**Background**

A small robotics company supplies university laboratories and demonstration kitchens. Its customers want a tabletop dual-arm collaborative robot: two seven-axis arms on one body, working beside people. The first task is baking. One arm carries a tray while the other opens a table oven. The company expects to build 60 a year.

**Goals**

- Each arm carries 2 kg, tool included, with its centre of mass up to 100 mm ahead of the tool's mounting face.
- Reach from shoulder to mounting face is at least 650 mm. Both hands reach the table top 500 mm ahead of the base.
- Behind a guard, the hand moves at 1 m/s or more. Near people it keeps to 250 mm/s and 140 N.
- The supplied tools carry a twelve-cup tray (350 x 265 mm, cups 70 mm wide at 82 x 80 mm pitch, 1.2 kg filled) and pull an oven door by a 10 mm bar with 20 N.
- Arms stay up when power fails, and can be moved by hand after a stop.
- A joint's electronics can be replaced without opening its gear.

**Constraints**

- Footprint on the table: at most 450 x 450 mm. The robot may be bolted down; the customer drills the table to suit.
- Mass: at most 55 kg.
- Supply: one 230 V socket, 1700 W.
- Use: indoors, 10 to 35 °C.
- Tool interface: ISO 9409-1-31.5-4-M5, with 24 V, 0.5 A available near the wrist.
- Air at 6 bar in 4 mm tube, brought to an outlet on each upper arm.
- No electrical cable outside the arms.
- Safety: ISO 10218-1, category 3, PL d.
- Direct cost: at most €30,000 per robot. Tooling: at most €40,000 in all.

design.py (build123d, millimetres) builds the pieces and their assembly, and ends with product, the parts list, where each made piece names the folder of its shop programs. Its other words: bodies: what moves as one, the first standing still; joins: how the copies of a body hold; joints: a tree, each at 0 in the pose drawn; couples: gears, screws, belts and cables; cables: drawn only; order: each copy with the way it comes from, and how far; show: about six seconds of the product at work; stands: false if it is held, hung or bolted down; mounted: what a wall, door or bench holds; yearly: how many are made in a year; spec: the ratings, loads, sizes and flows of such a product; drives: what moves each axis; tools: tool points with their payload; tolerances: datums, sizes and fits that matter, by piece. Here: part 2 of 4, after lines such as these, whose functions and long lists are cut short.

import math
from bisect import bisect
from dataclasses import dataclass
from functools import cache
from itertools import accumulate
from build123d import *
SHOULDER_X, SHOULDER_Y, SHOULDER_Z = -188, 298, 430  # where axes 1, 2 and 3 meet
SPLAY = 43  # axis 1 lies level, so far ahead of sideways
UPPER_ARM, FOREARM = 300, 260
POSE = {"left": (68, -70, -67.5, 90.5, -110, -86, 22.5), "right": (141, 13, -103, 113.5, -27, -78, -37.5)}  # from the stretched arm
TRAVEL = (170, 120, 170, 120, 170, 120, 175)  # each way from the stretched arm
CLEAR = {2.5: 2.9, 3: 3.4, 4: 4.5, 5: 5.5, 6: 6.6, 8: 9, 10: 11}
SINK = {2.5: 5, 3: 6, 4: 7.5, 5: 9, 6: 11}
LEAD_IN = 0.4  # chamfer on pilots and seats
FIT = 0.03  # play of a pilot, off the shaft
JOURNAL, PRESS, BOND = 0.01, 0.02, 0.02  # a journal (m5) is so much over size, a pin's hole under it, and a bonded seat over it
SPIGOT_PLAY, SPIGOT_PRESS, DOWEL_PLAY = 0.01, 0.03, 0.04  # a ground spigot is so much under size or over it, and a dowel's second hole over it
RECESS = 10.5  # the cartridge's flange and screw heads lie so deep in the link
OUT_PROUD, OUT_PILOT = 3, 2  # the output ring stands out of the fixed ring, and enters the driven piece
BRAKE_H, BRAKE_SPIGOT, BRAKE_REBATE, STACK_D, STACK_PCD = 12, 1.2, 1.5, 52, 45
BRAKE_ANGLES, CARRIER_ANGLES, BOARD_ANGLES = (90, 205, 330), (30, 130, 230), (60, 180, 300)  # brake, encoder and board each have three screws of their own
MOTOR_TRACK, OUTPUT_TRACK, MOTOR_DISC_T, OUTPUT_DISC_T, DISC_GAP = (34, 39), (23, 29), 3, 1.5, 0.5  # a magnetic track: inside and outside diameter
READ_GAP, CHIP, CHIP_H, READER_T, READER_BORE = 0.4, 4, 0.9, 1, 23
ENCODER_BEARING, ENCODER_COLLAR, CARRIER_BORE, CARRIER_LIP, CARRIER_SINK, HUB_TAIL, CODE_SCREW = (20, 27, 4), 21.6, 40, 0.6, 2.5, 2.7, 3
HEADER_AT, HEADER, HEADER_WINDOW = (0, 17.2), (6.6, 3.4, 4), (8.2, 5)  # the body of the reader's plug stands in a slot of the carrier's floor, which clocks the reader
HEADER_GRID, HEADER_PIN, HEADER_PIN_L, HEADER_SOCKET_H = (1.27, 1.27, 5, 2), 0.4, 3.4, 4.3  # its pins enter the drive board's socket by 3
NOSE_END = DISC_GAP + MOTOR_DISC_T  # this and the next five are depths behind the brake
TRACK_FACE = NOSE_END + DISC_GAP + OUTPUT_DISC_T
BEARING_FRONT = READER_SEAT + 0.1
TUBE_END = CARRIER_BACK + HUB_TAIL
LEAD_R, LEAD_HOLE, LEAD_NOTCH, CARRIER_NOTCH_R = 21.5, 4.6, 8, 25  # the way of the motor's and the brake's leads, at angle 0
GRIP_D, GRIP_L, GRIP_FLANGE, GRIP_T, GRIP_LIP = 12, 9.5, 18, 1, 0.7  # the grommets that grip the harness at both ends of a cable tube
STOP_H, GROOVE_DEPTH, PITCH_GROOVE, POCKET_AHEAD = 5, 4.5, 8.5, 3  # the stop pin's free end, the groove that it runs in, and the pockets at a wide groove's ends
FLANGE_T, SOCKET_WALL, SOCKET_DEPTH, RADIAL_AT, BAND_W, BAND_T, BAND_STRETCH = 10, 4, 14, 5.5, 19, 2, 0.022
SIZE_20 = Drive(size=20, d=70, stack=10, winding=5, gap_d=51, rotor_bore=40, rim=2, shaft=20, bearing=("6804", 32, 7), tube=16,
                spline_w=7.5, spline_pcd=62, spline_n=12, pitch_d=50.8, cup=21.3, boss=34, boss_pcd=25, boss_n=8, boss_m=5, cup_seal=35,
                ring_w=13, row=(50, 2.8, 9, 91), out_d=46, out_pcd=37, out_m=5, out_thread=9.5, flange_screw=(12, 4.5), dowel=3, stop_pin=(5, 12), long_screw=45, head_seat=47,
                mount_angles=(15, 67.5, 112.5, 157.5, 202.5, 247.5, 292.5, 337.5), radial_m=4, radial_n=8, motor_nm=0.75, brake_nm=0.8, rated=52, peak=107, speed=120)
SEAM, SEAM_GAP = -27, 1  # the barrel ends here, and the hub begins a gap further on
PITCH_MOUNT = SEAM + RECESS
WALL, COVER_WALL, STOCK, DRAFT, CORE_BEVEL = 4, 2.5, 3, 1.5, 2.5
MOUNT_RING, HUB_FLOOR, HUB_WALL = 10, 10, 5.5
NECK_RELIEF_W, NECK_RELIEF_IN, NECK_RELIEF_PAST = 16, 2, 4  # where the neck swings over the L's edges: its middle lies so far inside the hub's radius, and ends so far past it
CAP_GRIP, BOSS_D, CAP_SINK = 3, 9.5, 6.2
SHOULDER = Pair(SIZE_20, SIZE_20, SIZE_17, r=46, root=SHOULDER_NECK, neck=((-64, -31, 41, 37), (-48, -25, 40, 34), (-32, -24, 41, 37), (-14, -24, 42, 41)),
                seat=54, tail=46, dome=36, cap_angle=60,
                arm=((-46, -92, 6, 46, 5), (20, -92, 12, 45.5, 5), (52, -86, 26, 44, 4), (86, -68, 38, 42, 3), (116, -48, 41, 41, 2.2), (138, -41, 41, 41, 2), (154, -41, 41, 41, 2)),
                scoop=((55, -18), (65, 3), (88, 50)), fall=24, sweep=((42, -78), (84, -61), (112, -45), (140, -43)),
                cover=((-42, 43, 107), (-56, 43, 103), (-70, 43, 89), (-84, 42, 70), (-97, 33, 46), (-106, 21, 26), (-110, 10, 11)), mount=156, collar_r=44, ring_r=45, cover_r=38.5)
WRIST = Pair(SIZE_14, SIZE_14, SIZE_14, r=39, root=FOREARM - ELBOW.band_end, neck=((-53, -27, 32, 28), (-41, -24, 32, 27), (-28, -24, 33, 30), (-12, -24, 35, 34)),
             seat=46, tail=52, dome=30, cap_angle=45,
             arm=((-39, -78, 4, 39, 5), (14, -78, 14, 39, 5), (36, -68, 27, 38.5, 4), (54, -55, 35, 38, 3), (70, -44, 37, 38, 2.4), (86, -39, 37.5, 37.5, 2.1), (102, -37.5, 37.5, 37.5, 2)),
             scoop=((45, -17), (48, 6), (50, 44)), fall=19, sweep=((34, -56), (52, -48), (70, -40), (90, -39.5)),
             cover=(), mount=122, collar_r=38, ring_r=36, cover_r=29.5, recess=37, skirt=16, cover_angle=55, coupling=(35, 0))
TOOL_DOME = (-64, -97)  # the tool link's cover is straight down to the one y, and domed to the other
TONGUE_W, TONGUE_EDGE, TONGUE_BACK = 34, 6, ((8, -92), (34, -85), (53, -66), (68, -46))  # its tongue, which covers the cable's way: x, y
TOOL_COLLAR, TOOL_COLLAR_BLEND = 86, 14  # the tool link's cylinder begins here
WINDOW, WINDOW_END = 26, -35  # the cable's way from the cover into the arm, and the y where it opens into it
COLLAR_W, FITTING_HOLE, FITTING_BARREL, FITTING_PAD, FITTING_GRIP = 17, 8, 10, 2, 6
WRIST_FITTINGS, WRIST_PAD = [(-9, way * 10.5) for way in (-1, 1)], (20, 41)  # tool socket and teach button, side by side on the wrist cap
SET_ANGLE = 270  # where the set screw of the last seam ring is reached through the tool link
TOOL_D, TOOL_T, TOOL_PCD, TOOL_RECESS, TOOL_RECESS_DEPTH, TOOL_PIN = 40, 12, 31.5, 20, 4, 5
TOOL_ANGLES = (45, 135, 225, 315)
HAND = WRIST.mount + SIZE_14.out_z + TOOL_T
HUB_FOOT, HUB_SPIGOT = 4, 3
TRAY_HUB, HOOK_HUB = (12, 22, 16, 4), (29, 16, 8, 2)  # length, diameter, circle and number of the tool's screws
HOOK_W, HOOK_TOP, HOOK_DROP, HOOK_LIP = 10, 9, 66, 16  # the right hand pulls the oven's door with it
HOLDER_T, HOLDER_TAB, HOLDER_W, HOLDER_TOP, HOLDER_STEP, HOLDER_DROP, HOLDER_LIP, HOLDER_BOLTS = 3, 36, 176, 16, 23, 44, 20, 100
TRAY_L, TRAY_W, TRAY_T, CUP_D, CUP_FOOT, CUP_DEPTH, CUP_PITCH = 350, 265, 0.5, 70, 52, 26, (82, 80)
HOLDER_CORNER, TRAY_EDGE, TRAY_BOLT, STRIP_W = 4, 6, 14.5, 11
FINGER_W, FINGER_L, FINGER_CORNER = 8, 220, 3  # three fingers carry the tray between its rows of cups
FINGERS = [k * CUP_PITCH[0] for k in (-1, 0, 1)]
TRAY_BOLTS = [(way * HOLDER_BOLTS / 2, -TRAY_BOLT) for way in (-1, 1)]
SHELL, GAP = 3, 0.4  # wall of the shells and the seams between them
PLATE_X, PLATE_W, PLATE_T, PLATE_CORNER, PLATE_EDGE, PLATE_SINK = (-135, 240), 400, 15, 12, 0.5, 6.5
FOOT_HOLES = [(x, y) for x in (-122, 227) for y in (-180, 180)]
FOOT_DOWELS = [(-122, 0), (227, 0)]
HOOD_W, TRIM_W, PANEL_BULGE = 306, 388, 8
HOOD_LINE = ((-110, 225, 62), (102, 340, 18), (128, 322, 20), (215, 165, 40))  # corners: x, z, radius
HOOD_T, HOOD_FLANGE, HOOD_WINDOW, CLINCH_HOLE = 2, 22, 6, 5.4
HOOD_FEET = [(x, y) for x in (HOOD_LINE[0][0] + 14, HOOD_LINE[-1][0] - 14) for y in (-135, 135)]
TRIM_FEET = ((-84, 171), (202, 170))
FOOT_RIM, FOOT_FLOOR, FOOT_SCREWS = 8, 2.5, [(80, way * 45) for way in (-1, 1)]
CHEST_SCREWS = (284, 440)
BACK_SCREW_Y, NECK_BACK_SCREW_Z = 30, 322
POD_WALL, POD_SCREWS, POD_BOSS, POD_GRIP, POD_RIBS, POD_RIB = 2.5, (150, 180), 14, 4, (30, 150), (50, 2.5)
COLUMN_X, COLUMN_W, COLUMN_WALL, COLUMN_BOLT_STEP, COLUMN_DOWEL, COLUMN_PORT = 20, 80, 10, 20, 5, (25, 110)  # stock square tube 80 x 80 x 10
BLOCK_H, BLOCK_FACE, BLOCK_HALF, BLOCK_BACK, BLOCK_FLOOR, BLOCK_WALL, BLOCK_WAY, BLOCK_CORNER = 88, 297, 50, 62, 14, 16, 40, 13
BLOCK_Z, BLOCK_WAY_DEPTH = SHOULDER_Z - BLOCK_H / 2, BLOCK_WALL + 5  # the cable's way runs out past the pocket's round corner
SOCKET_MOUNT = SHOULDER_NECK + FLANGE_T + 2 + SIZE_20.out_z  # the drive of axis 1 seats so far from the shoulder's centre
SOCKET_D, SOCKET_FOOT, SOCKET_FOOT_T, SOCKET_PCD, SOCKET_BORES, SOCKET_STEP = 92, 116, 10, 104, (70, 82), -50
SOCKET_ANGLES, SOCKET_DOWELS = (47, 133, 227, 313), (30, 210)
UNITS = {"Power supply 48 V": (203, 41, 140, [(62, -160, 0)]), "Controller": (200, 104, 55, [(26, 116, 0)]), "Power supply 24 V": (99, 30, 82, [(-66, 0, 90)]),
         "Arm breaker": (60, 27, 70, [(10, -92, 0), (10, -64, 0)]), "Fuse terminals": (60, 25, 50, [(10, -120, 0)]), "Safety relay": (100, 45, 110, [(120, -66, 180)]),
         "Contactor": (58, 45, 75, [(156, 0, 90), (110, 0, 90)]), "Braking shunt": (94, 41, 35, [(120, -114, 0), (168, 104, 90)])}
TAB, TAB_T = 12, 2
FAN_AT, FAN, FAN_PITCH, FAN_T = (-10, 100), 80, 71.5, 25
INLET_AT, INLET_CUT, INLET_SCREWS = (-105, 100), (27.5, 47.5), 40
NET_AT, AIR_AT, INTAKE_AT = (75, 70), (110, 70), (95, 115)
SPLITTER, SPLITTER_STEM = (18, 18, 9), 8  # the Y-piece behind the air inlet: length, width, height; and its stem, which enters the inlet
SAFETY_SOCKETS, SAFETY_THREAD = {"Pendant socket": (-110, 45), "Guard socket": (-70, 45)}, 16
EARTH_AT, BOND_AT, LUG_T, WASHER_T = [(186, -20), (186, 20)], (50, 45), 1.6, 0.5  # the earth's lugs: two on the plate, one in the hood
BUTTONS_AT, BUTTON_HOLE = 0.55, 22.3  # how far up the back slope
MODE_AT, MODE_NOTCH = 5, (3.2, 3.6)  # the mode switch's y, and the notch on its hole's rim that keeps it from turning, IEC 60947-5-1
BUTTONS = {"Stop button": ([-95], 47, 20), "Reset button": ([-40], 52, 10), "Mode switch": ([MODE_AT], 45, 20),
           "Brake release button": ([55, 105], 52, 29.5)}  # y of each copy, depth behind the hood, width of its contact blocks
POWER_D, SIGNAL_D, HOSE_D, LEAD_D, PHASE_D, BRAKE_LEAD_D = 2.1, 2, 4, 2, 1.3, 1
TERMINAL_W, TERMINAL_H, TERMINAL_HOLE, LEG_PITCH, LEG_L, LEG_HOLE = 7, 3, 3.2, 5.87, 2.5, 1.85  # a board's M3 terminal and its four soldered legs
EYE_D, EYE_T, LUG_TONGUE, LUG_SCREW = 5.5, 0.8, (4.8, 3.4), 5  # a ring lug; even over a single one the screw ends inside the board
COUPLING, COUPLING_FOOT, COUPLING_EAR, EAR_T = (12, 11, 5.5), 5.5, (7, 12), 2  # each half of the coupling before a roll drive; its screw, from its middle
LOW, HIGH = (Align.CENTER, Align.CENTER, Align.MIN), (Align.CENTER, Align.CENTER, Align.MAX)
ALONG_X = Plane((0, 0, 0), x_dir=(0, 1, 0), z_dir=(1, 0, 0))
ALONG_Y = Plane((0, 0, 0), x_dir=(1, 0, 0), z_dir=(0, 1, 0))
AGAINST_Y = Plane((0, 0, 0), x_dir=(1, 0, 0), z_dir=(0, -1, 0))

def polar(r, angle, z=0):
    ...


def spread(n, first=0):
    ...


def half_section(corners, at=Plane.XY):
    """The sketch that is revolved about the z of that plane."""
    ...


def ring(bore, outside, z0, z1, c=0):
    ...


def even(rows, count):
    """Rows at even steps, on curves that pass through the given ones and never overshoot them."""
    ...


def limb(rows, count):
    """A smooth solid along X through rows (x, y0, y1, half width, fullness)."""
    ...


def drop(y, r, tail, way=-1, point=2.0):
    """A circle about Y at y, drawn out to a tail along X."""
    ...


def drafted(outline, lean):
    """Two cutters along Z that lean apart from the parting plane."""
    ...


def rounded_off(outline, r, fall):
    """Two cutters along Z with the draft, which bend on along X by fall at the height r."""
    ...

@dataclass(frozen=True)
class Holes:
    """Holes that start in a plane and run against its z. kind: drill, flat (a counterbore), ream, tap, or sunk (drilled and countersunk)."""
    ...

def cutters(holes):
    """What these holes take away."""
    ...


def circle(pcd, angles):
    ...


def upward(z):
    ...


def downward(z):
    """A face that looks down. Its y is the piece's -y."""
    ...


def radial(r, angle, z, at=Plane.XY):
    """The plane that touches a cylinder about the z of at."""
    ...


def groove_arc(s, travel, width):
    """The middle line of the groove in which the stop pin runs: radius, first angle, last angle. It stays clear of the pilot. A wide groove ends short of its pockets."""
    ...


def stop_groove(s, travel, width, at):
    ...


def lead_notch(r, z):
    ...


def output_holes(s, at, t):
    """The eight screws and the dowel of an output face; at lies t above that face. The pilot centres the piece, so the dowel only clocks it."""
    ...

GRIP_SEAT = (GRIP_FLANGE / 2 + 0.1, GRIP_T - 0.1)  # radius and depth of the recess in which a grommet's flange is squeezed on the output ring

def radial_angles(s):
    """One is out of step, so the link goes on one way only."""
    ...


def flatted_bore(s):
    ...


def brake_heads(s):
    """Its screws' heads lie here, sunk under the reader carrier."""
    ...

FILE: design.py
def make_brake_body(s):
    """Its spigot enters the housing's floor, and its rebate the reader carrier."""
    spigot, rebate, face, slot = s.bearing[1] / 2 - 2 - FIT / 2, CARRIER_BORE / 2 - FIT / 2, s.brake_end + BRAKE_REBATE, (s.floor_out - 4.2, s.floor_out - 1.8)
    seen_from_behind = lambda angles: circle(STACK_PCD, [-a for a in angles])
    with BuildPart() as brake:  # the disc runs in the slot between the pressure plate and the sprung armature
        revolve(half_section([(s.shaft / 2 + 2.5, s.brake_end), (rebate, s.brake_end, LEAD_IN), (rebate, face), (STACK_D / 2, face), (STACK_D / 2, s.floor_out), (spigot, s.floor_out),
                              (spigot, s.floor_out + BRAKE_SPIGOT, 0.3), (s.shaft / 2 + 1, s.floor_out + BRAKE_SPIGOT), (s.shaft / 2 + 1, slot[1]), (16.5, slot[1]), (16.5, slot[0]), (s.shaft / 2 + 2.5, slot[0])]), Axis.Z)
        add(cutters([Holes(downward(face), seen_from_behind(BRAKE_ANGLES + CARRIER_ANGLES), CLEAR[2.5], BRAKE_H),
                     Holes(downward(face), seen_from_behind(BRAKE_ANGLES), SINK[2.5], brake_heads(s) - face, "flat")]), mode=Mode.SUBTRACT)
        extrude(lead_notch(LEAD_R, s.brake_end), BRAKE_H, mode=Mode.SUBTRACT)
    return brake.part


def make_brake_disc(s):
    with BuildPart() as disc:
        revolve(half_section([(0, s.floor_out - 7), (s.shaft / 2 + 2, s.floor_out - 7), (s.shaft / 2 + 2, s.floor_out - 4.1), (16, s.floor_out - 4.1), (16, s.floor_out - 1.9), (0, s.floor_out - 1.9)]), Axis.Z)
        extrude(upward(s.brake_end) * flatted_bore(s), BRAKE_H, mode=Mode.SUBTRACT)
    return disc.part


def code_screws(s):
    """The set screw's hole in the motor's code disc, and that in the output's."""
    motor, output = radial(MOTOR_TRACK[1] / 2, 0, s.brake_end - DISC_GAP - MOTOR_DISC_T / 2), radial(ENCODER_BEARING[0] / 2, 0, s.brake_end - TUBE_END + 1.5)
    return Holes(motor, [(0, 0)], 2, (MOTOR_TRACK[1] - s.nose) / 2 + 0.2, "tap"), Holes(output, [(0, 0)], 2, (ENCODER_BEARING[0] - s.tube) / 2 + 0.2, "tap")


def make_motor_code_disc(s):
    """Its track lies on a rim round the output's disc, clear of that one's field."""
    (inside, outside), z = MOTOR_TRACK, lambda deep: s.brake_end - deep
    with BuildPart() as disc:
        revolve(half_section([(inside / 2, z(TRACK_FACE)), (outside / 2, z(TRACK_FACE)), (outside / 2, z(DISC_GAP)), (s.nose / 2, z(DISC_GAP)), (s.nose / 2, z(NOSE_END)), (inside / 2, z(NOSE_END))]), Axis.Z)
        add(cutters(code_screws(s)[:1]), mode=Mode.SUBTRACT)
    return disc.part


def make_output_code_disc(s):
    """Its hub is pressed into the encoder's bearing up to the collar, which sets the reading gap; the hub's tail is clamped on the cable tube."""
    r, collar, journal, z = OUTPUT_TRACK[1] / 2, ENCODER_COLLAR / 2, (ENCODER_BEARING[0] + JOURNAL) / 2, lambda deep: s.brake_end - deep
    with BuildPart() as disc:
        revolve(half_section([(s.tube / 2, z(TUBE_END)), (journal, z(TUBE_END), 0.3), (journal, z(BEARING_FRONT)), (collar, z(BEARING_FRONT)), (collar, z(TRACK_FACE)), (r, z(TRACK_FACE)),
                              (r, z(NOSE_END + DISC_GAP)), (s.tube / 2, z(NOSE_END + DISC_GAP), 0.3)]), Axis.Z)
        add(cutters(code_screws(s)[1:]), mode=Mode.SUBTRACT)
    return disc.part


def make_reader_board():
    """Its chips face the tracks: one reads the motor's; two, opposite each other, read the output's, so that run-out cancels.
    One of these two has its own supply and bus, and serves the drive board's monitor."""
    output, motor = READER_BORE / 2 + CHIP / 2, CARRIER_BORE / 2 - CHIP / 2 - 0.3
    with BuildPart() as reader:
        revolve(half_section(ring(READER_BORE, CARRIER_BORE - 0.1, 0, READER_T)), Axis.Z)
        with Locations((output, 0, READER_T), (-output, 0, READER_T), (0, -motor, READER_T)):
            Box(CHIP, CHIP, CHIP_H, align=LOW)
        with Locations(HEADER_AT):
            Box(*HEADER, align=HIGH)
            with GridLocations(*HEADER_GRID):
                Box(HEADER_PIN, HEADER_PIN, HEADER[2] + HEADER_PIN_L, align=HIGH)
    return reader.part


def make_encoder_socket():
    """It stands on the drive board's underside. Its sprung contacts are drawn as the walls of its holes."""
    with BuildPart() as socket:
        Box(*HEADER[:2], HEADER_SOCKET_H, align=LOW)
        with Locations((0, 0, HEADER_SOCKET_H)):
            with GridLocations(*HEADER_GRID):
                Box(HEADER_PIN, HEADER_PIN, HEADER_SOCKET_H - 0.5, align=HIGH, mode=Mode.SUBTRACT)
        chamfer([edge for mouth in socket.faces().sort_by(Axis.Z)[-1].inner_wires() for edge in mouth.edges()], 0.3)
    return socket.part


def make_board_terminal():
    with BuildPart() as terminal:
        Box(TERMINAL_W, TERMINAL_W, TERMINAL_H, align=LOW)
        Cylinder(1.5, TERMINAL_H, align=LOW, mode=Mode.SUBTRACT)
        with GridLocations(LEG_PITCH, LEG_PITCH, 2, 2):
            Box(TERMINAL_W - LEG_PITCH, TERMINAL_W - LEG_PITCH, LEG_L, align=HIGH)
    return terminal.part


def make_ring_lug():
    """Its eye and tongue. The crimped barrel is drawn as the end of its core."""
    with BuildPart() as lug:
        with BuildSketch():
            Circle(EYE_D / 2)
            Rectangle(*LUG_TONGUE, align=(Align.MIN, Align.CENTER))
            Circle(TERMINAL_HOLE / 2, mode=Mode.SUBTRACT)
        extrude(amount=EYE_T)
    return lug.part


# ---------------------------------------------------------------- Standard parts

HEADS = {2.5: (4.5, 2), 3: (5.5, 2.5), 4: (7, 3), 5: (8.5, 4), 6: (10, 5), 8: (13, 6)}  # ISO 4762: head, key
SUNK_HEADS = {3: (6.72, 2), 4: (8.96, 2.5)}  # ISO 10642
SET_KEYS = {2: 0.9, 3: 1.5}  # ISO 4026


def make_cap_screw(m, length):
    head, key = HEADS[m]
    with BuildPart() as screw:
        revolve(half_section([(0, -length), (m / 2, -length, 0.12 * m), (m / 2, 0), (head / 2, 0), (head / 2, m), (0, m)]), Axis.Z)
        with BuildSketch(upward(m)):
            RegularPolygon(key / 2, 6, major_radius=False)
        extrude(amount=-0.55 * m, mode=Mode.SUBTRACT)
    return screw.part


def make_sunk_screw(m, length):
    head, key = SUNK_HEADS[m]
    with BuildPart() as screw:
        revolve(half_section([(0, -length), (m / 2, -length, 0.1 * m), (m / 2, (m - head) / 2), (head / 2, 0), (0, 0)]), Axis.Z)
        with BuildSketch():
            RegularPolygon(key / 2, 6, major_radius=False)
        extrude(amount=-0.44 * m, mode=Mode.SUBTRACT)
    return screw.part


def make_set_screw(m, length):
    with BuildPart() as screw:
        revolve(half_section([(0, -length), (m / 2, -length, 0.12 * m), (m / 2, 0), (0, 0)]), Axis.Z)
        with BuildSketch():
            RegularPolygon(SET_KEYS[m] / 2, 6, major_radius=False)
        extrude(amount=-0.6 * m, mode=Mode.SUBTRACT)
    return screw.part


def make_tapping_screw(d, length):
    with BuildPart() as screw:
        revolve(half_section([(0, -length), (0.1 * d, -length), (d / 2, 0.8 * d - length), (d / 2, 0), (0.95 * d, 0), (0.95 * d, 0.48 * d), (0.62 * d, 0.83 * d), (0, 0.83 * d)]), Axis.Z)
        with Locations((0, 0, 0.83 * d)):
            for turn in (0, 90):
                Box(d, 0.2 * d, 0.45 * d, rotation=(0, 0, turn), align=HIGH, mode=Mode.SUBTRACT)
    return screw.part


def make_dowel(d, length):
    with BuildPart() as pin:
        revolve(half_section([(0, 0), (d / 2, 0, d / 10), (d / 2, length, d / 10), (0, length)]), Axis.Z)
    return pin.part


def make_nut(m, flats, high, collar=0):
    with BuildPart() as nut:
        with BuildSketch():
            RegularPolygon(flats / 2, 6, major_radius=False)
            Circle(m / 2, mode=Mode.SUBTRACT)
        extrude(amount=high)
        if collar:  # the part that locks
            revolve(half_section([(m / 2, high), (0.47 * flats, high), (0.47 * flats, high + collar, 0.5), (m / 2, high + collar)]), Axis.Z)
    return nut.part


# ---------------------------------------------------------------- T-shaped links and their caps

def rod(d, a, b, along):
    return Solid.make_cylinder(d / 2, b - a, along.offset(a))


@cache
def barrel_skin(p, wall=0.0):
    """The barrel: round at the seam, drawn out under the cap's tail toward its rim."""
    low, high = (PITCH_MOUNT + MOUNT_RING, p.seat + 5 * STOCK) if wall else (SEAM - STOCK, p.seat + STOCK)
    if p.tail == p.r:
        return rod(2 * (p.r - wall), low, high, ALONG_Y)
    grown = lambda y: math.sin(math.pi / 2 * min(max((y - SEAM - 8) / (p.seat - SEAM - 8), 0), 1)) ** 2
    return Solid.make_loft([drop(y, p.r - wall, p.r - wall + (p.tail - p.r) * grown(y), point=2.5) for y in (low + (high - low) * k / 7 for k in range(8))])


@cache
def neck_skin(p, wall=0.0):
    r, (x, *waist) = p.before.socket_r + BAND_T - 0.7 - 1.1 * wall, p.neck[0]
    rows = [(-p.root + 1 + wall / 2, -r, r, r), (x - wall / 4, waist[0] + wall / 4, *waist[1:]), *p.neck[1:]]
    return limb([(x, y0 + wall, y1 - wall, half - wall, 2) for x, y0, y1, half in rows], 9)


def cap_spots(p):
    """In the plane of the rim, whose y is the link's -z."""
    return [*circle(2 * p.r - 12, (p.cap_angle, -p.cap_angle)), (8 - p.tail if p.tail > p.r else 6 - p.r, 0)]


@cache
def t_blank(p):
    """The casting's outside, with stock on its three faces and on the band's seat."""
    with BuildPart() as blank:
        add(barrel_skin(p))
        add(neck_skin(p))
        r = p.before.socket_r + BAND_T
        revolve(half_section([(0, -p.root - SOCKET_DEPTH - 2 - STOCK), (r, -p.root - SOCKET_DEPTH - 2 - STOCK), (r, -p.root + 2.5), (r - 4, -p.root + 4), (0, -p.root + 4)], ALONG_X), Axis.X)
    return blank.part


@cache
def t_core(p):
    """The room inside, with a print at each of the three mouths."""
    with BuildPart() as core:
        add(neck_skin(p, WALL))
        add(rod(2 * p.r - 1, SEAM - 20, PITCH_MOUNT + MOUNT_RING + 1, ALONG_Y), mode=Mode.SUBTRACT)  # the ring that carries the cartridge stays whole
        with BuildPart():
            add(barrel_skin(p, WALL))
            foot, bore = PITCH_MOUNT + MOUNT_RING, p.r - WALL - CORE_BEVEL
            revolve(half_section([(bore - 1, foot - 1), (bore + 9, foot - 1), (bore + 9, foot + 9)], ALONG_Y), Axis.Y, mode=Mode.SUBTRACT)
        with Locations(ALONG_Y.offset(p.seat - 15)):
            with Locations(*cap_spots(p)):
                Cylinder(BOSS_D / 2 + 0.5, 40, align=LOW, mode=Mode.SUBTRACT)
        add(rod(p.pitch.d, SEAM - 16, PITCH_MOUNT + MOUNT_RING + 3, ALONG_Y))
        out, d = -p.root - 2 - STOCK, p.before.d
        revolve(half_section([(0, out - SOCKET_DEPTH - 14), (d / 2, out - SOCKET_DEPTH - 14), (d / 2, out), (d / 2 - 8, out), (d / 2 - 8, -p.root + 7), (0, -p.root + 7)], ALONG_X), Axis.X)
    return core.part


def mount_holes(s, at, through=True):
    return [Holes(at, circle(s.mount_pcd, s.mount_angles), 3, MOUNT_RING + (CORE_BEVEL if through else 1), "tap", through)]


def t_holes(p):
    """On the seam's side, on the cap's side, and round the socket."""
    s, b = p.pitch, p.before
    round_about = [Holes(radial(b.socket_r, a, RADIAL_AT - FLANGE_T - 2 - p.root, ALONG_X), [(0, 0)], CLEAR[b.radial_m], SOCKET_WALL + 0.5, "sunk", head=SUNK_HEADS[b.radial_m][0] + 0.4) for a in radial_angles(b)]
    return mount_holes(s, AGAINST_Y.offset(-PITCH_MOUNT)), [Holes(ALONG_Y.offset(p.seat), cap_spots(p), 3, 8.5, "tap", False)], round_about


def seat_section(s, wide, deep):
    """What is cut away to seat a cartridge, in its own frame: the face, the recess, the bore."""
    return [(0, -MOUNT_RING - 1), (s.housing_d / 2, -MOUNT_RING - 1), (s.housing_d / 2, 0, LEAD_IN), (s.flange_d / 2 + 0.3, 0), (s.flange_d / 2 + 0.3, deep), (wide, deep), (wide, deep + STOCK + 1), (0, deep + STOCK + 1)]


def make_t_link(p):
    b, end = p.before, -p.root - 2 - SOCKET_DEPTH
    with BuildPart() as link:
        add(t_blank(p))
        add(t_core(p), mode=Mode.SUBTRACT)
        revolve(half_section(seat_section(p.pitch, p.r + 1.5, RECESS), AGAINST_Y.offset(-PITCH_MOUNT)), Axis.Y, mode=Mode.SUBTRACT)
        add(rod(200, p.seat, p.seat + 10, ALONG_Y), mode=Mode.SUBTRACT)
        revolve(half_section([(0, end - 5), (60, end - 5), (60, -p.root), (b.socket_r, -p.root), (b.socket_r, end), (b.housing_d / 2, end, LEAD_IN), (b.housing_d / 2, -p.root - 2), (0, -p.root - 2)], ALONG_X), Axis.X, mode=Mode.SUBTRACT)
        for holes in t_holes(p):
            add(cutters(holes), mode=Mode.SUBTRACT)
    return link.part


@cache
def cap_skin(p, wall=0.0):
    rows = []
    for k in range(9):
        t = math.radians(84) * k / 8
        r = (p.r - wall) * math.cos(t) ** 0.85
        rows.append(drop(p.seat + (p.dome - wall) * math.sin(t), r, r + (p.tail - p.r) * math.cos(t) ** 2.6, point=2.5))
    return Solid.make_loft(rows)


def sunk_bosses(at, spots, skin):
    """Bosses that reach from a cover's skin to its rim, and the counterbored holes in them. Each counterbore is open outward where the skin beside it would run thin."""
    bosses, sinks, outward = [], [], (Align.MIN, Align.CENTER, Align.MIN)
    for x, y in spots:
        place = at.location * Pos(x, y) * Rot(0, 0, math.degrees(math.atan2(y, x)))
        beside = Axis((place * Pos(BOSS_D / 2, 0, -1)).position, at.z_dir)
        lip = max((at.to_local_coords(hit).Z for hit, _ in skin.find_intersection_points(beside)), default=0)
        with BuildPart(mode=Mode.PRIVATE) as boss:  # a web ties it to the wall
            with Locations((0, 0, -1)):
                Cylinder(BOSS_D / 2, 45, align=LOW)
                Box(BOSS_D, BOSS_D, 45, align=outward)
        with BuildPart(mode=Mode.PRIVATE) as sink:
            with Locations((0, 0, CAP_GRIP)):
                Cylinder(CAP_SINK / 2, 45, align=LOW)
            with Locations((0, 0, max(math.floor(lip), CAP_GRIP))):
                Box(BOSS_D, CAP_SINK, 30, align=outward)
        bosses.append(place * boss.part)
        sinks.append(place * sink.part)
    return bosses, cutters([Holes(at.offset(CAP_GRIP + 1), spots, CLEAR[3], CAP_GRIP + 2)]), sinks


def fitting_face(p):
    """Of the pad on the upper arm's cover, or of that on the wrist cap."""
    return ALONG_Y.offset(p.seat + p.dome + FITTING_PAD) if p is WRIST else AGAINST_Y.offset(FITTING_PAD - p.cover[-1][0])


def wrist_pad(start, inset=0.0):
    """The pad on the wrist cap, from so far under its face down into the dome."""
    with BuildPart(mode=Mode.PRIVATE) as pad:
        with BuildSketch(fitting_face(WRIST).offset(-start)):
            with Locations((WRIST_FITTINGS[0][0], 0)):
                SlotOverall(WRIST_PAD[1] - 2 * inset, WRIST_PAD[0] - 2 * inset, rotation=90)
        extrude(amount=start - WRIST.dome / 2 - inset)
    return pad.part


def make_cap(p):
    bosses, holes, sinks = sunk_bosses(ALONG_Y.offset(p.seat), cap_spots(p), cap_skin(p))
    with BuildPart() as cap:
        add(cap_skin(p))
        add(cap_skin(p, COVER_WALL).cut(*bosses), mode=Mode.SUBTRACT)
        add(holes, mode=Mode.SUBTRACT)
        add(sinks, mode=Mode.SUBTRACT)
        if p is WRIST:
            add(wrist_pad(0))
            add(wrist_pad(FITTING_GRIP, COVER_WALL), mode=Mode.SUBTRACT)
            add(cutters([Holes(fitting_face(p), WRIST_FITTINGS, FITTING_HOLE + 0.3, FITTING_BARREL)]), mode=Mode.SUBTRACT)
    return cap.part


# ---------------------------------------------------------------- L-shaped links and their covers

def scoop_outline(p, wall=0.0):
    """What the inside of the L leaves free for the barrel."""
    y = SEAM - SEAM_GAP + (-wall or STOCK)
    bend = [(p.r - 2 + wall / 2, y), *((x + wall, v - 0.75 * wall * (k == 0)) for k, (x, v) in enumerate(p.scoop))]
    last = Vector(*bend[-1]) - Vector(*bend[-2])
    return Face(Wire([Edge.make_spline([Vector(*q) for q in bend], [Vector(1, 0), last.normalized()]), *Wire.make_polygon([bend[-1], (-60, bend[-1][1]), (-60, y), bend[0]], close=False).edges()]))


def sweep_outline(p, wall=0.0, beyond=-130):
    """One side of the curved face on which the cover sits."""
    line = [(0, p.rim - STOCK * (not p.skirt) + wall), *((x - wall / 2, y + wall) for x, y in p.sweep)]
    return Face(Wire([Edge.make_spline([Vector(*q) for q in line], [Vector(1, 0), Vector(1, 0)]), *Wire.make_polygon([line[-1], (line[-1][0], beyond), (-60, beyond), (-60, line[0][1]), line[0]], close=False).edges()]))


@cache
def l_blank(p):
    """The casting's outside: a hub that is round about Y and flows into the cylinder of the next roll drive."""
    _, y0, y1, r, n = p.arm[0]
    hub = [(-r * math.sqrt(1 - f * f), y0, y1, r * f, n) for f in (0.06, 0.12, 0.2, 0.3, 0.4, 0.5, 0.6, 0.7, 0.8, 0.87, 0.93, 0.97, 0.99, 1)]
    with BuildPart() as blank:
        add(limb(hub + list(p.arm[1:]), 26))
        for cutter in rounded_off(scoop_outline(p), p.r, p.fall) + drafted(sweep_outline(p), (-1, 1)):
            add(cutter, mode=Mode.SUBTRACT)
        start, blend = (TOOL_COLLAR, TOOL_COLLAR_BLEND) if p is WRIST else (p.mount + RECESS - COLLAR_W - 2, 4)
        revolve(half_section([(0, start), (p.arm[-1][3] - 3, start), (p.collar_r, start + blend), (p.collar_r, p.end + STOCK), (0, p.end + STOCK)], ALONG_X), Axis.X)
        if p.skirt:  # the step of the hub that lies under the cover
            r = p.r - COVER_WALL - 1
            revolve(half_section([(0, p.back - STOCK), (r - 1.5, p.back - STOCK), (r, p.rim + 2), (0, p.rim + 2)], ALONG_Y), Axis.Y)
    return blank.part


def window_axis(p):
    return ALONG_Y.shift_origin((p.r + 14, 0, 0))


def mouth_d(p):
    """As cored: a deep recess is cored too."""
    return p.after.flange_d - 2 * STOCK if p.recess > RECESS else p.after.d


@cache
def arm_core(p):
    """The room in the arm, with a print through the cover's seat and one through the mouth."""
    ring_x, gusset = p.mount - MOUNT_RING, p.arm[-1][3] - WALL - CORE_BEVEL
    rows = [(x, y0 + WALL, y1 - WALL, half - WALL, n) for x, y0, y1, half, n in (*p.arm[1:-1], (p.mount - 2, *p.arm[-1][1:]))]
    with BuildPart() as core:
        add(limb(rows, 14))
        for cutter in rounded_off(scoop_outline(p, WALL), p.r - 1, p.fall) + drafted(sweep_outline(p, WALL), (-1, 1)):
            add(cutter, mode=Mode.SUBTRACT)
        add(rod(2 * p.r - 1, -100, 0, ALONG_Y), mode=Mode.SUBTRACT)  # the hub's wall stays whole
        revolve(half_section([(0, ring_x), (gusset, ring_x), (gusset + 6, ring_x - 6), (100, ring_x - 6), (100, ring_x + 30), (0, ring_x + 30)], ALONG_X), Axis.X, mode=Mode.SUBTRACT)
        add(rod(p.after.d, ring_x - 3, p.mount + STOCK, ALONG_X))
        add(rod(mouth_d(p), p.mount + STOCK, p.end + 25, ALONG_X))
        add(rod(WINDOW, p.back - 14, WINDOW_END, window_axis(p)))
    return core.part


@cache
def hub_core(p):
    r, floor = p.r - HUB_WALL, p.floor + STOCK
    flank = [(p.hub_r, floor, 1), (p.hub_r, p.rim + WALL), (r, p.rim + 3 * WALL)] if p.skirt else [(r, floor, 1)]
    with BuildPart() as core:
        revolve(half_section([(0, floor), *flank, (r, SEAM + 28), (0, SEAM + 28)], ALONG_Y), Axis.Y)
    return core.part


def cover_spots(p):
    return circle(2 * p.cover_r, (p.cover_angle, 180, -p.cover_angle))


def coupling_spot(p):
    return polar(p.cover_r, p.coupling[0])[:2]


def l_holes(p):
    """On the cover's side, and in the mouth."""
    back = AGAINST_Y.offset(-p.back)
    return ([*output_holes(p.pitch, back, p.grip), Holes(back, [(0, 0)], GRIP_D, p.grip), Holes(back, [*cover_spots(p), coupling_spot(p)], 3, 6.8, "tap", False)],
            mount_holes(p.after, ALONG_X.offset(p.mount)) + set_screw_way(p))


def set_screw_way(p):
    """Through the tool link's collar, to the set screw of its seam ring."""
    return [Holes(radial(p.collar_r, SET_ANGLE, p.mount + p.after.set_z, ALONG_X), [(0, 0)], CLEAR[3], p.collar_r - p.after.flange_d / 2)] if p is WRIST else []


def stop_pockets(p):
    """At each end of the hub's wide groove; the pin meets them with its whole flank."""
    r, first, last = groove_arc(p.pitch, TRAVEL[1], p.pitch.roll_groove)
    return [Holes(ALONG_Y.offset(p.floor), circle(2 * r, (-first, -last)), p.pitch.roll_groove, GROOVE_DEPTH, "flat", False)]


def neck_reliefs(p):
    """The seam's face runs on along both edges of the L, so the neck swings clear of them as far as the stop. Both ends of each middle line: x, z."""
    return [[(x, way * (p.r - NECK_RELIEF_IN)) for x in (0, p.r + NECK_RELIEF_PAST)] for way in (-1, 1)]


def make_l_link(p):
    s, seam, pilot = p.pitch, SEAM - SEAM_GAP, p.floor - OUT_PILOT
    with BuildPart() as link:
        add(l_blank(p))
        add(arm_core(p), mode=Mode.SUBTRACT)
        add(hub_core(p), mode=Mode.SUBTRACT)
        clear, (r, deep) = p.hub_r - 1.5, GRIP_SEAT
        revolve(half_section([(0, pilot - deep), (r, pilot - deep), (r, pilot), (s.out_d / 2, pilot), (s.out_d / 2, p.floor, LEAD_IN), (clear, p.floor), (clear, seam), (p.r + 2, seam), (p.r + 2, 0), (0, 0)], ALONG_Y), Axis.Y, mode=Mode.SUBTRACT)
        with BuildSketch(AGAINST_Y.offset(-seam)):
            for start, end in neck_reliefs(p):
                SlotCenterPoint((Vector(start) + Vector(end)) / 2, end, NECK_RELIEF_W)
        extrude(amount=seam, mode=Mode.SUBTRACT)
        extrude(stop_groove(s, TRAVEL[1], PITCH_GROOVE, AGAINST_Y.offset(-p.floor)), GROOVE_DEPTH, dir=(0, -1, 0), mode=Mode.SUBTRACT)
        add(cutters(stop_pockets(p)), mode=Mode.SUBTRACT)
        add(rod(180, p.back - 10, p.back, ALONG_Y), mode=Mode.SUBTRACT)
        revolve(half_section(seat_section(p.after, 60, p.recess), ALONG_X.offset(p.mount)), Axis.X, mode=Mode.SUBTRACT)
        for holes in l_holes(p):
            add(cutters(holes), mode=Mode.SUBTRACT)
    return link.part


@cache
def cover_skin(p, wall=0.0):
    rows = [(y + wall * k / 6 + bool(wall) * (k == 0), r - wall * (1.1 - k / 9), tail - wall * 1.5 * (1 - k / 9)) for k, (y, r, tail) in enumerate(p.cover)]
    return Solid.make_loft([drop(y, r, max(tail, r), 1, 1.5) for y, r, tail in even(rows, 10)])


@cache
def tool_cover_skin(wall=0.0):
    """A dome with a straight skirt, and a tongue that runs down the tool link."""
    (shoulder, tip), r, foot = TOOL_DOME, WRIST.r - wall, SEAM + wall
    line = [(x - wall * k / 3, y + wall * (1 - k / 6)) for k, (x, y) in enumerate(TONGUE_BACK)]
    with BuildPart(mode=Mode.PRIVATE) as skin:
        with BuildSketch():
            with BuildLine():
                Spline(line)
                Polyline(line[-1], (line[-1][0], foot), (line[0][0], foot), line[0])
            make_face()
        extrude(amount=TONGUE_W / 2 - wall, both=True)
        fillet(skin.edges().filter_by(GeomType.BSPLINE), TONGUE_EDGE - wall)
        with BuildSketch():
            with Locations((0, shoulder)):
                Ellipse(r, shoulder - tip - wall)
                Rectangle(2 * r, foot - shoulder + 12, align=(Align.CENTER, Align.MIN))
            split(bisect_by=Plane.YZ)
        revolve(axis=Axis.Y)
    return skin.part


def make_cover(p):
    skin, room = (tool_cover_skin(wall) if p is WRIST else cover_skin(p, wall) for wall in (0.0, COVER_WALL))
    seat = AGAINST_Y.offset(-p.back)
    bosses, holes, sinks = sunk_bosses(seat, cover_spots(p), skin)
    with BuildPart() as cover:
        add(skin)
        add(room.cut(*(Pos(0, -bool(p.skirt)) * boss for boss in bosses)), mode=Mode.SUBTRACT)
        for link_side in drafted(sweep_outline(p, -GAP, 0), (-1, 1)):
            add(link_side.cut(rod(400, -150, p.back, ALONG_Y)), mode=Mode.SUBTRACT)
        add(holes, mode=Mode.SUBTRACT)
        add(sinks, mode=Mode.SUBTRACT)
        if p is SHOULDER:
            with BuildSketch(fitting_face(p)):
                RectangleRounded(17, 17, 8)
            extrude(amount=-FITTING_PAD - 1)
            add(skin & rod(WINDOW + 10, -150, FITTING_GRIP - fitting_face(p).origin.length, ALONG_Y))
            add(cutters([Holes(fitting_face(p), [(0, 0)], FITTING_HOLE + 0.3, FITTING_BARREL)]), mode=Mode.SUBTRACT)
    return cover.part

def make_fitting(nose_d, nose_h, bore, stem=0):
    """A brass panel part with an M8 barrel: air outlet, tool socket or teach button."""
    with BuildPart() as fitting:
        with BuildSketch():
            RegularPolygon(5.5, 6, major_radius=False)
        extrude(amount=3)
        Cylinder(nose_d / 2, nose_h, align=LOW)
        Cylinder(FITTING_HOLE / 2, FITTING_BARREL, align=HIGH)
        with Locations((0, 0, nose_h)):
            Cylinder(bore / 2, nose_h - 2, align=HIGH, mode=Mode.SUBTRACT)
        if stem:  # what is pushed in from behind
            with Locations((0, 0, -FITTING_BARREL)):
                Cylinder(HOSE_D / 2, stem, align=LOW, mode=Mode.SUBTRACT)
    return fitting.part


def make_air_splitter():
    """A push-in Y-piece. Two hoses leave its back side by side; their ports are left out."""
    long, wide, high = SPLITTER
    with BuildPart() as splitter:
        with BuildSketch():
            SlotOverall(wide, high)
        extrude(amount=long)
        Cylinder(HOSE_D / 2, SPLITTER_STEM, align=HIGH)
    return splitter.part


def make_coupling(way):
    """A half of the keyed coupling in the harness: the plug at -x, the socket with its ear at +x. Key, latch and contacts are left out."""
    (long, wide, high), (x, y) = COUPLING, COUPLING_EAR
    with BuildPart() as half:
        with Locations((way * long / 2, 0, COUPLING_FOOT)):
            Box(long, wide, high, align=LOW)
        fillet(half.edges().filter_by(Axis.X), 1.5)
        if way > 0:
            with Locations((x, wide / 2 - 1.5, 0)):
                Box(7, 3, COUPLING_FOOT + high / 2, align=(Align.CENTER, Align.MIN, Align.MIN))
                Box(7, y - wide / 2 + 1.5, EAR_T, align=(Align.CENTER, Align.MIN, Align.MIN))
            with Locations((x, y, 0)):
                Cylinder(3.5, EAR_T, align=LOW)
                Cylinder(CLEAR[3] / 2, EAR_T, align=LOW, mode=Mode.SUBTRACT)
    return half.part


# ---------------------------------------------------------------- The tools

def hub_outline(size):
    (length, d, *_), c, spigot = size, LEAD_IN, (TOOL_RECESS - FIT) / 2
    return [(0, -HUB_SPIGOT), (spigot, -HUB_SPIGOT, c), (spigot, 0), (TOOL_D / 2 + 1, 0, c), (TOOL_D / 2 + 1, HUB_FOOT, c), (d / 2, HUB_FOOT), (d / 2, length, c), (0, length)]


def hub_spots(size):
    return circle(size[2], spread(size[3], 90))


def hub_holes(size):
    return [Holes(downward(0), circle(TOOL_PCD, TOOL_ANGLES), CLEAR[5], HUB_FOOT), Holes(upward(size[0]), hub_spots(size), 3, 7.5, "tap", False)]


def make_hub(size):
    with BuildPart() as hub:
        revolve(half_section(hub_outline(size)), Axis.Z)
        add(cutters(hub_holes(size)), mode=Mode.SUBTRACT)
    return hub.part


def bent_angle(top, drop, lip):
    """A sheet on z = 0, with y up and a lip at its lower edge, seen from the side."""
    t = HOLDER_T
    with BuildSketch(Plane.YZ) as angle:
        Polygon((-drop, 0), (top, 0), (top, t), (t - drop, t), (t - drop, lip), (-drop, lip), align=None)
        fillet(angle.vertices().sort_by_distance((-drop, 0, 0))[0], 2 * t)
        fillet(angle.vertices().sort_by_distance((t - drop, t, 0))[0], t)
    return angle.sketch


def make_door_hook():
    with BuildPart() as hook:
        extrude(bent_angle(HOOK_TOP, HOOK_DROP, HOOK_LIP), HOOK_W / 2, both=True)
        fillet(hook.edges().filter_by(Axis.Z).group_by(Axis.Y)[-1], HOLDER_CORNER)
        fillet(hook.edges().filter_by(Axis.Y).group_by(Axis.Z)[-1], HOLDER_CORNER)
        add(cutters([Holes(upward(HOLDER_T), hub_spots(HOOK_HUB), CLEAR[3], HOLDER_T)]), mode=Mode.SUBTRACT)
    return hook.part


def holder_lip():
    """The far edge of lip and fingers, from -x to +x: x, distance from the hub's face, radius."""
    r, a = FINGER_CORNER, FINGER_W / 2
    comb = [corner for x in FINGERS for corner in ((x - a, HOLDER_LIP, r), (x - a, FINGER_L, r), (x + a, FINGER_L, r), (x + a, HOLDER_LIP, r))]
    return [(-HOLDER_W / 2, HOLDER_LIP, 0), (comb[0][0], HOLDER_LIP + FINGER_W, 0), *comb[1:-1], (comb[-1][0], HOLDER_LIP + FINGER_W, 0), (HOLDER_W / 2, HOLDER_LIP, 0)]


def make_tray_holder():
    """Its plate lies on the hub's face; its lip reaches under the tray's rim, and its fingers on under the sheet."""
    t, low = HOLDER_T, -HOLDER_DROP
    with BuildPart() as holder:
        extrude(bent_angle(HOLDER_TOP, HOLDER_DROP, FINGER_L), HOLDER_W / 2, both=True)
        with BuildSketch() as front:
            with Locations((0, -HOLDER_STEP)):
                Rectangle(HOLDER_W, 40, align=(Align.CENTER, Align.MAX))
                Rectangle(HOLDER_TAB, HOLDER_TOP + HOLDER_STEP, align=(Align.CENTER, Align.MIN))
            fillet(front.vertices().filter_by_position(Axis.Y, -HOLDER_STEP - 1, HOLDER_TOP + 1), HOLDER_CORNER)
            with Locations(*hub_spots(TRAY_HUB)):
                Circle(CLEAR[3] / 2, mode=Mode.SUBTRACT)
        extrude(amount=FINGER_L, mode=Mode.INTERSECT)
        with BuildSketch(Plane.XZ) as above:
            Polygon((-HOLDER_W / 2, 0), (HOLDER_W / 2, 0), *(corner[:2] for corner in reversed(holder_lip())), align=None)
            for x, z, r in holder_lip():
                if r:
                    fillet(above.vertices().sort_by_distance((x, z, 0))[0], r)
        extrude(amount=HOLDER_DROP, both=True, mode=Mode.INTERSECT)
        add(cutters([Holes(ALONG_Y.offset(low + t), TRAY_BOLTS, CLEAR[3], t)]), mode=Mode.SUBTRACT)
    return holder.part


def make_clamp_strip():
    """It presses the tray's thin sheet onto the holder's lip, over the holder's whole width."""
    with BuildPart() as strip:
        with BuildSketch():
            RectangleRounded(HOLDER_W, STRIP_W, HOLDER_CORNER)
            with GridLocations(HOLDER_BOLTS, 0, 2, 1):
                Circle(CLEAR[3] / 2, mode=Mode.SUBTRACT)
        extrude(amount=HOLDER_T)
    return strip.part


def make_baking_tray():
    """Its sheet lies on z = 0; the edge in the holder lies at -y."""
    t = TRAY_T
    with BuildPart() as tray:
        with BuildSketch():
            RectangleRounded(TRAY_L, TRAY_W, 32)
        extrude(amount=3)
        with BuildSketch(upward(t)):  # inside the rolled rim
            RectangleRounded(TRAY_L - 5, TRAY_W - 5, 29.5)
        extrude(amount=3, mode=Mode.SUBTRACT)
        with GridLocations(*CUP_PITCH, 4, 3):
            Cone(CUP_FOOT / 2 + t, CUP_D / 2 + t, CUP_DEPTH, align=HIGH)
        with Locations((0, 0, t)):
            with GridLocations(*CUP_PITCH, 4, 3):
                Cone(CUP_FOOT / 2, CUP_D / 2, CUP_DEPTH, align=HIGH, mode=Mode.SUBTRACT)
        add(cutters([Holes(upward(t), [(x, -y - TRAY_EDGE - TRAY_W / 2) for x, y in TRAY_BOLTS], CLEAR[3], t)]), mode=Mode.SUBTRACT)
    return tray.part


# ---------------------------------------------------------------- The torso's frame

@cache
def frames(side):
    """The shoulder's place, then the seven links'."""
    way, q = (-1 if side == "left" else 1), POSE[side]
    here = Pos(SHOULDER_X, way * SHOULDER_Y, SHOULDER_Z) * Rot(0, 0, 180 - way * (90 - SPLAY))
    out = [here]
    for k, length in enumerate((UPPER_ARM, FOREARM, HAND)):
        out += [here := here * Rot(q[2 * k], 0, 0), here := here * Rot(0, q[2 * k + 1], 0)]
        here = here * Pos(length, 0, 0)
    return out + [here * Rot(q[6], 0, 0)]


def on_shoulder(side, distance):
    """A plane across axis 1, so far inward from the shoulder's centre; it looks outward, and its y is up."""
    return Plane(frames(side)[0] * ALONG_X.offset(-distance).location)


COLUMN_SPOTS = [(COLUMN_X + k * COLUMN_BOLT_STEP, way * (COLUMN_W - COLUMN_WALL) / 2) for k in (-1, 0, 1) for way in (-1, 1)]
COLUMN_DOWELS = [(COLUMN_X + way * (COLUMN_W - COLUMN_WALL) / 2, 0) for way in (-1, 1)]
SHELL_FEET = HOOD_FEET + [(x, way * y) for way in (-1, 1) for x, y in TRIM_FEET]


def unit_places(name):
    return [Pos(x, y, PLATE_T) * Rot(0, 0, turn) for x, y, turn in UNITS[name][3]]


def unit_spots(name):
    reach = UNITS[name][0] / 2 + TAB / 2
    return [tuple(round(v, 2) for v in (place * Pos(way * reach, 0)).position)[:2] for place in unit_places(name) for way in (-1, 1)]


def plate_holes():
    """From above, and from below."""
    top, under = upward(PLATE_T), lambda spots: [(x, -y) for x, y in spots]
    return ([Holes(top, FOOT_HOLES, CLEAR[10], PLATE_T), Holes(top, FOOT_DOWELS, 8, PLATE_T, "ream"), Holes(top, COLUMN_SPOTS, CLEAR[6], PLATE_T), Holes(top, SHELL_FEET, CLEAR[4], PLATE_T),
             PLATE_PIN_HOLES, Holes(top, [*EARTH_AT, *(q for name in UNITS for q in unit_spots(name))], 4, 9.5, "tap", False)],
            [Holes(downward(0), under(COLUMN_SPOTS), SINK[6], PLATE_SINK, "flat", False), Holes(downward(0), under(SHELL_FEET), 9, 10, "flat", False)])


def make_base_plate():
    with BuildPart() as plate:
        with BuildSketch():
            with Locations((sum(PLATE_X) / 2, 0)):
                RectangleRounded(PLATE_X[1] - PLATE_X[0], PLATE_W, PLATE_CORNER)
        extrude(amount=PLATE_T)
        chamfer(plate.faces().filter_by(Axis.Z).edges(), PLATE_EDGE)
        for holes in plate_holes():
            add(cutters(holes), mode=Mode.SUBTRACT)
    return plate.part


def column_holes():
    front = Plane((COLUMN_X - COLUMN_W / 2, 0, 0), x_dir=(0, -1, 0), z_dir=(-1, 0, 0))
    flanks = [Plane((COLUMN_X, way * COLUMN_W / 2, 0), x_dir=(-way, 0, 0), z_dir=(0, way, 0)) for way in (-1, 1)]
    return [Holes(upward(BLOCK_Z), COLUMN_SPOTS, 6, 15, "tap", False), Holes(downward(PLATE_T), COLUMN_SPOTS, 6, 20, "tap", False),
            Holes(front, [(0, CHEST_SCREWS[0])], 4, COLUMN_WALL, "tap"),
            *(Holes(f, [(0, NECK_BACK_SCREW_Z)], 4, COLUMN_WALL, "tap") for f in flanks), *(Holes(f, [(0, COLUMN_PORT[1])], COLUMN_PORT[0], COLUMN_WALL) for f in flanks)]


def column_dowel_holes(top, foot, d, deep):
    """In a face that looks up at the height top, and in one that looks down at the height foot."""
    return [Holes(upward(top), COLUMN_DOWELS, d, deep, "ream", False), Holes(downward(foot), [(x, -y) for x, y in COLUMN_DOWELS], d, deep, "ream", False)]


COLUMN_PIN_HOLES = column_dowel_holes(BLOCK_Z, PLATE_T, COLUMN_DOWEL - PRESS, 6)
PLATE_PIN_HOLES, BLOCK_PIN_HOLES = column_dowel_holes(PLATE_T, BLOCK_Z, COLUMN_DOWEL + DOWEL_PLAY, 6.5)


def make_column():
    with BuildPart() as column:
        with BuildSketch(upward(PLATE_T)):
            with Locations((COLUMN_X, 0)):
                Rectangle(COLUMN_W, COLUMN_W)
                offset(amount=-COLUMN_WALL, mode=Mode.SUBTRACT)
        extrude(amount=BLOCK_Z - PLATE_T)
        add(cutters(column_holes() + COLUMN_PIN_HOLES), mode=Mode.SUBTRACT)
    return column.part


def block_outline(inset=0):
    """Seen from above; with inset, its pocket."""
    face, thin = on_shoulder("right", BLOCK_FACE + inset), inset * 6 / BLOCK_WALL
    inner, outer = (face.from_local_coords((way * BLOCK_HALF, 0, 0)) for way in (1, -1))
    on_face = lambda x: (x, inner.Y + (outer.Y - inner.Y) * (x - inner.X) / (outer.X - inner.X))
    if inset:
        half = [on_face(block_outline()[0][0] + thin), on_face(BLOCK_BACK - thin)]
    else:
        half = [(inner.X, inner.Y), (outer.X, outer.Y), (BLOCK_BACK, outer.Y - (BLOCK_BACK - outer.X) / math.tan(math.radians(SPLAY)))]
    return [*((x, -y) for x, y in half), *reversed(half)]


def block_holes():
    """In the pocket's floor, in the two shoulder faces, and for the chest's shells."""
    floor = upward(BLOCK_Z + BLOCK_FLOOR)
    faces = [[Holes(f, circle(SOCKET_PCD, SOCKET_ANGLES), 6, 14, "tap", False), Holes(f, circle(SOCKET_PCD, SOCKET_DOWELS), 4, 6, "ream", False), Holes(f, [(0, 0)], BLOCK_WAY, BLOCK_WAY_DEPTH)]
             for f in (on_shoulder(side, BLOCK_FACE) for side in POSE)]
    front = Plane((block_outline()[0][0], 0, 0), x_dir=(0, -1, 0), z_dir=(-1, 0, 0))
    shells = [Holes(front, [(0, CHEST_SCREWS[1])], 4, 6, "tap"), Holes(Plane.YZ.offset(BLOCK_BACK), [(way * BACK_SCREW_Y, SHOULDER_Z) for way in (-1, 1)], 4, 6, "tap")]
    return [Holes(floor, COLUMN_SPOTS, CLEAR[6], BLOCK_FLOOR), Holes(floor, [(COLUMN_X, 0)], BLOCK_WAY, BLOCK_FLOOR)], *faces, shells


def block_coupling_holes():
    """In the top of each slanted wall. Their planes have the coupling's axes."""
    tops = [Plane(f.from_local_coords((0, BLOCK_H / 2, -BLOCK_WALL / 2)), x_dir=-f.x_dir, z_dir=(0, 0, 1)) for f in (on_shoulder(side, BLOCK_FACE) for side in POSE)]
    return [Holes(top, [(0, 0)], 3, 7.5, "tap", False) for top in tops]


def make_shoulder_block():
    with BuildPart() as block:
        with BuildSketch(upward(BLOCK_Z)):
            Polygon(*block_outline(), align=None)
        extrude(amount=BLOCK_H)
        with BuildSketch(upward(BLOCK_Z + BLOCK_FLOOR)) as pocket:
            Polygon(*block_outline(BLOCK_WALL), align=None)
            fillet(pocket.vertices(), BLOCK_CORNER)
        extrude(amount=BLOCK_H, mode=Mode.SUBTRACT)
        for holes in (*block_holes(), [BLOCK_PIN_HOLES, *block_coupling_holes()]):
            add(cutters(holes), mode=Mode.SUBTRACT)
    return block.part


def socket_outline():
    """In the frame of the drive of axis 1."""
    s, c, foot = SIZE_20, LEAD_IN, SOCKET_MOUNT - BLOCK_FACE
    near, far = (d / 2 for d in SOCKET_BORES)
    return [(far, foot, c), (SOCKET_FOOT / 2, foot, c), (SOCKET_FOOT / 2, foot + SOCKET_FOOT_T, c), (SOCKET_D / 2, foot + SOCKET_FOOT_T), (SOCKET_D / 2, RECESS, c), (s.flange_d / 2 + 0.3, RECESS), (s.flange_d / 2 + 0.3, 0),
            (s.housing_d / 2, 0, c), (s.housing_d / 2, s.floor_out - 1), (near, s.floor_out - 1), (near, SOCKET_STEP), (far, SOCKET_STEP)]


def socket_holes():
    foot = downward(SOCKET_MOUNT - BLOCK_FACE)
    return (mount_holes(SIZE_20, upward(0), False), [Holes(foot, circle(SOCKET_PCD, SOCKET_ANGLES), CLEAR[6], SOCKET_FOOT_T), Holes(foot, circle(SOCKET_PCD, [-a for a in SOCKET_DOWELS]), 4 + DOWEL_PLAY, 6.5, "ream", False)],
            [Holes(radial(SOCKET_D / 2, 270, SOCKET_MOUNT - far), [(0, 0)], 4, (SOCKET_D - bore) / 2 + 0.2, "tap") for far, bore in zip(POD_SCREWS, (SIZE_20.housing_d, SOCKET_BORES[0]))])


def make_shoulder_socket():
    with BuildPart() as socket:
        revolve(half_section(socket_outline()), Axis.Z)
        for holes in socket_holes():
            add(cutters(holes), mode=Mode.SUBTRACT)
    return socket.part


# ---------------------------------------------------------------- The base's shells

def side_outline(corners, y, inset=0.0, foot=PLATE_T):
    """The base seen from the side, down to the height foot."""
    with BuildSketch() as outline:
        Polygon((corners[-1][0], foot - inset), *(c[:2] for c in reversed(corners)), (corners[0][0], foot - inset), align=None)
        for x, z, r in corners:
            fillet(outline.vertices().sort_by_distance((x, z, 0))[0], r)
        if inset:
            offset(amount=-inset, kind=Kind.INTERSECTION)
    return (Plane.XZ.offset(-y) * outline.sketch).face()


BACK_WALL = Plane.YZ.offset(HOOD_LINE[-1][0])


def back_slope(y=0):
    """Its origin lies at the height of the buttons."""
    (x0, z0, _), (x1, z1, _) = HOOD_LINE[-1], HOOD_LINE[-2]
    return Plane((x0 + (x1 - x0) * BUTTONS_AT, y, z0 + (z1 - z0) * BUTTONS_AT), x_dir=(0, 1, 0), z_dir=(z1 - z0, 0, x0 - x1))


FAN_SPOTS = [(FAN_AT[0] + y * FAN_PITCH / 2, FAN_AT[1] + z * FAN_PITCH / 2) for y in (-1, 1) for z in (-1, 1)]
INLET_SPOTS = [(INLET_AT[0] + way * INLET_SCREWS / 2, INLET_AT[1]) for way in (-1, 1)]


def feet(spots):
    """Bosses that stand on the plate, and the holes for their tapping screws."""
    return [Pos(x, y, PLATE_T) * Solid.make_cylinder(5.5, 18) for x, y in spots], cutters([Holes(downward(PLATE_T), [(x, -y) for x, y in spots], 3.4, 14)])


def front_slope():
    """Its origin lies on the column's axis, and its x runs down the slope."""
    (x0, z0, _), (x1, z1, _) = HOOD_LINE[:2]
    return Plane((COLUMN_X, 0, z0 + (z1 - z0) * (COLUMN_X - x0) / (x1 - x0)), x_dir=(x0 - x1, 0, z0 - z1), z_dir=(z0 - z1, 0, x1 - x0))


def hood_openings():
    """Each face with its openings: spots, width along the face's x and y, corner radius. All of it is."""
    rows = lambda at, count: [(at[0], at[1] + 8 * (k - (count - 1) / 2)) for k in range(count)]
    rounds = lambda spots, d: (spots, d, d, d / 2)
    slope = front_slope()
    return [(BACK_WALL, [(rows(FAN_AT, 7), 58, 4.5, 2.25), (rows(INTAKE_AT, 6), 70, 4.5, 2.25), ([INLET_AT], *INLET_CUT, 0.5), rounds([*FAN_SPOTS, BOND_AT], CLEAR[4]), rounds(INLET_SPOTS, CLEAR[3]),
                         rounds([NET_AT, AIR_AT], FITTING_HOLE + 0.3), rounds(list(SAFETY_SOCKETS.values()), SAFETY_THREAD + 0.2)]),
            (back_slope(), [([(MODE_AT, BUTTON_HOLE / 2)], *MODE_NOTCH, 0.5), rounds([(y, 0) for places, *_ in BUTTONS.values() for y in places], BUTTON_HOLE)]),
            (slope, [([(0, 0)], round(COLUMN_W / slope.z_dir.Z) + HOOD_WINDOW, COLUMN_W + HOOD_WINDOW, 3), rounds(FOOT_SCREWS, CLEAR[4])]),
            (downward(PLATE_T), [rounds([(x, -y) for x, y in HOOD_FEET], CLINCH_HOLE)])]


def hood_corners():
    """From the tip of the front flange over the top to the tip of the back one: x, z, outside radius."""
    front, back = HOOD_LINE[0][0], HOOD_LINE[-1][0]
    return [(front + HOOD_FLANGE, PLATE_T, 0), (front, PLATE_T, 2 * HOOD_T), *HOOD_LINE, (back, PLATE_T, 2 * HOOD_T), (back - HOOD_FLANGE, PLATE_T, 0)]


def make_hood():
    corners = hood_corners()
    with BuildPart() as hood:
        with BuildSketch(Plane.XZ) as sheet:
            Polygon(*(c[:2] for c in reversed(corners[1:-1])), align=None)
            for x, z, r in corners[1:-1]:
                fillet(sheet.vertices().sort_by_distance((x, z, 0))[0], r)
            offset(amount=-HOOD_T, mode=Mode.SUBTRACT)
            with Locations(corners[0][:2]):
                Rectangle(corners[-1][0] - corners[0][0], 4 * HOOD_T, align=(Align.MIN, Align.CENTER), mode=Mode.SUBTRACT)
        extrude(amount=HOOD_W / 2, both=True)
        for face, openings in hood_openings():
            with BuildSketch(face):
                for spots, wide, high, r in openings:
                    with Locations(*spots):
                        Circle(r) if wide == 2 * r else SlotOverall(wide, high) if high == 2 * r else RectangleRounded(wide, high, r)
            extrude(amount=-HOOD_T, mode=Mode.SUBTRACT)
    return hood.part


def make_clinch_nut():
    with BuildPart() as nut:
        revolve(half_section([(2, -0.9), (CLINCH_HOLE / 2, -0.9), (CLINCH_HOLE / 2, 0), (3.95, 0), (3.95, 2), (2, 2)]), Axis.Z)
    return nut.part
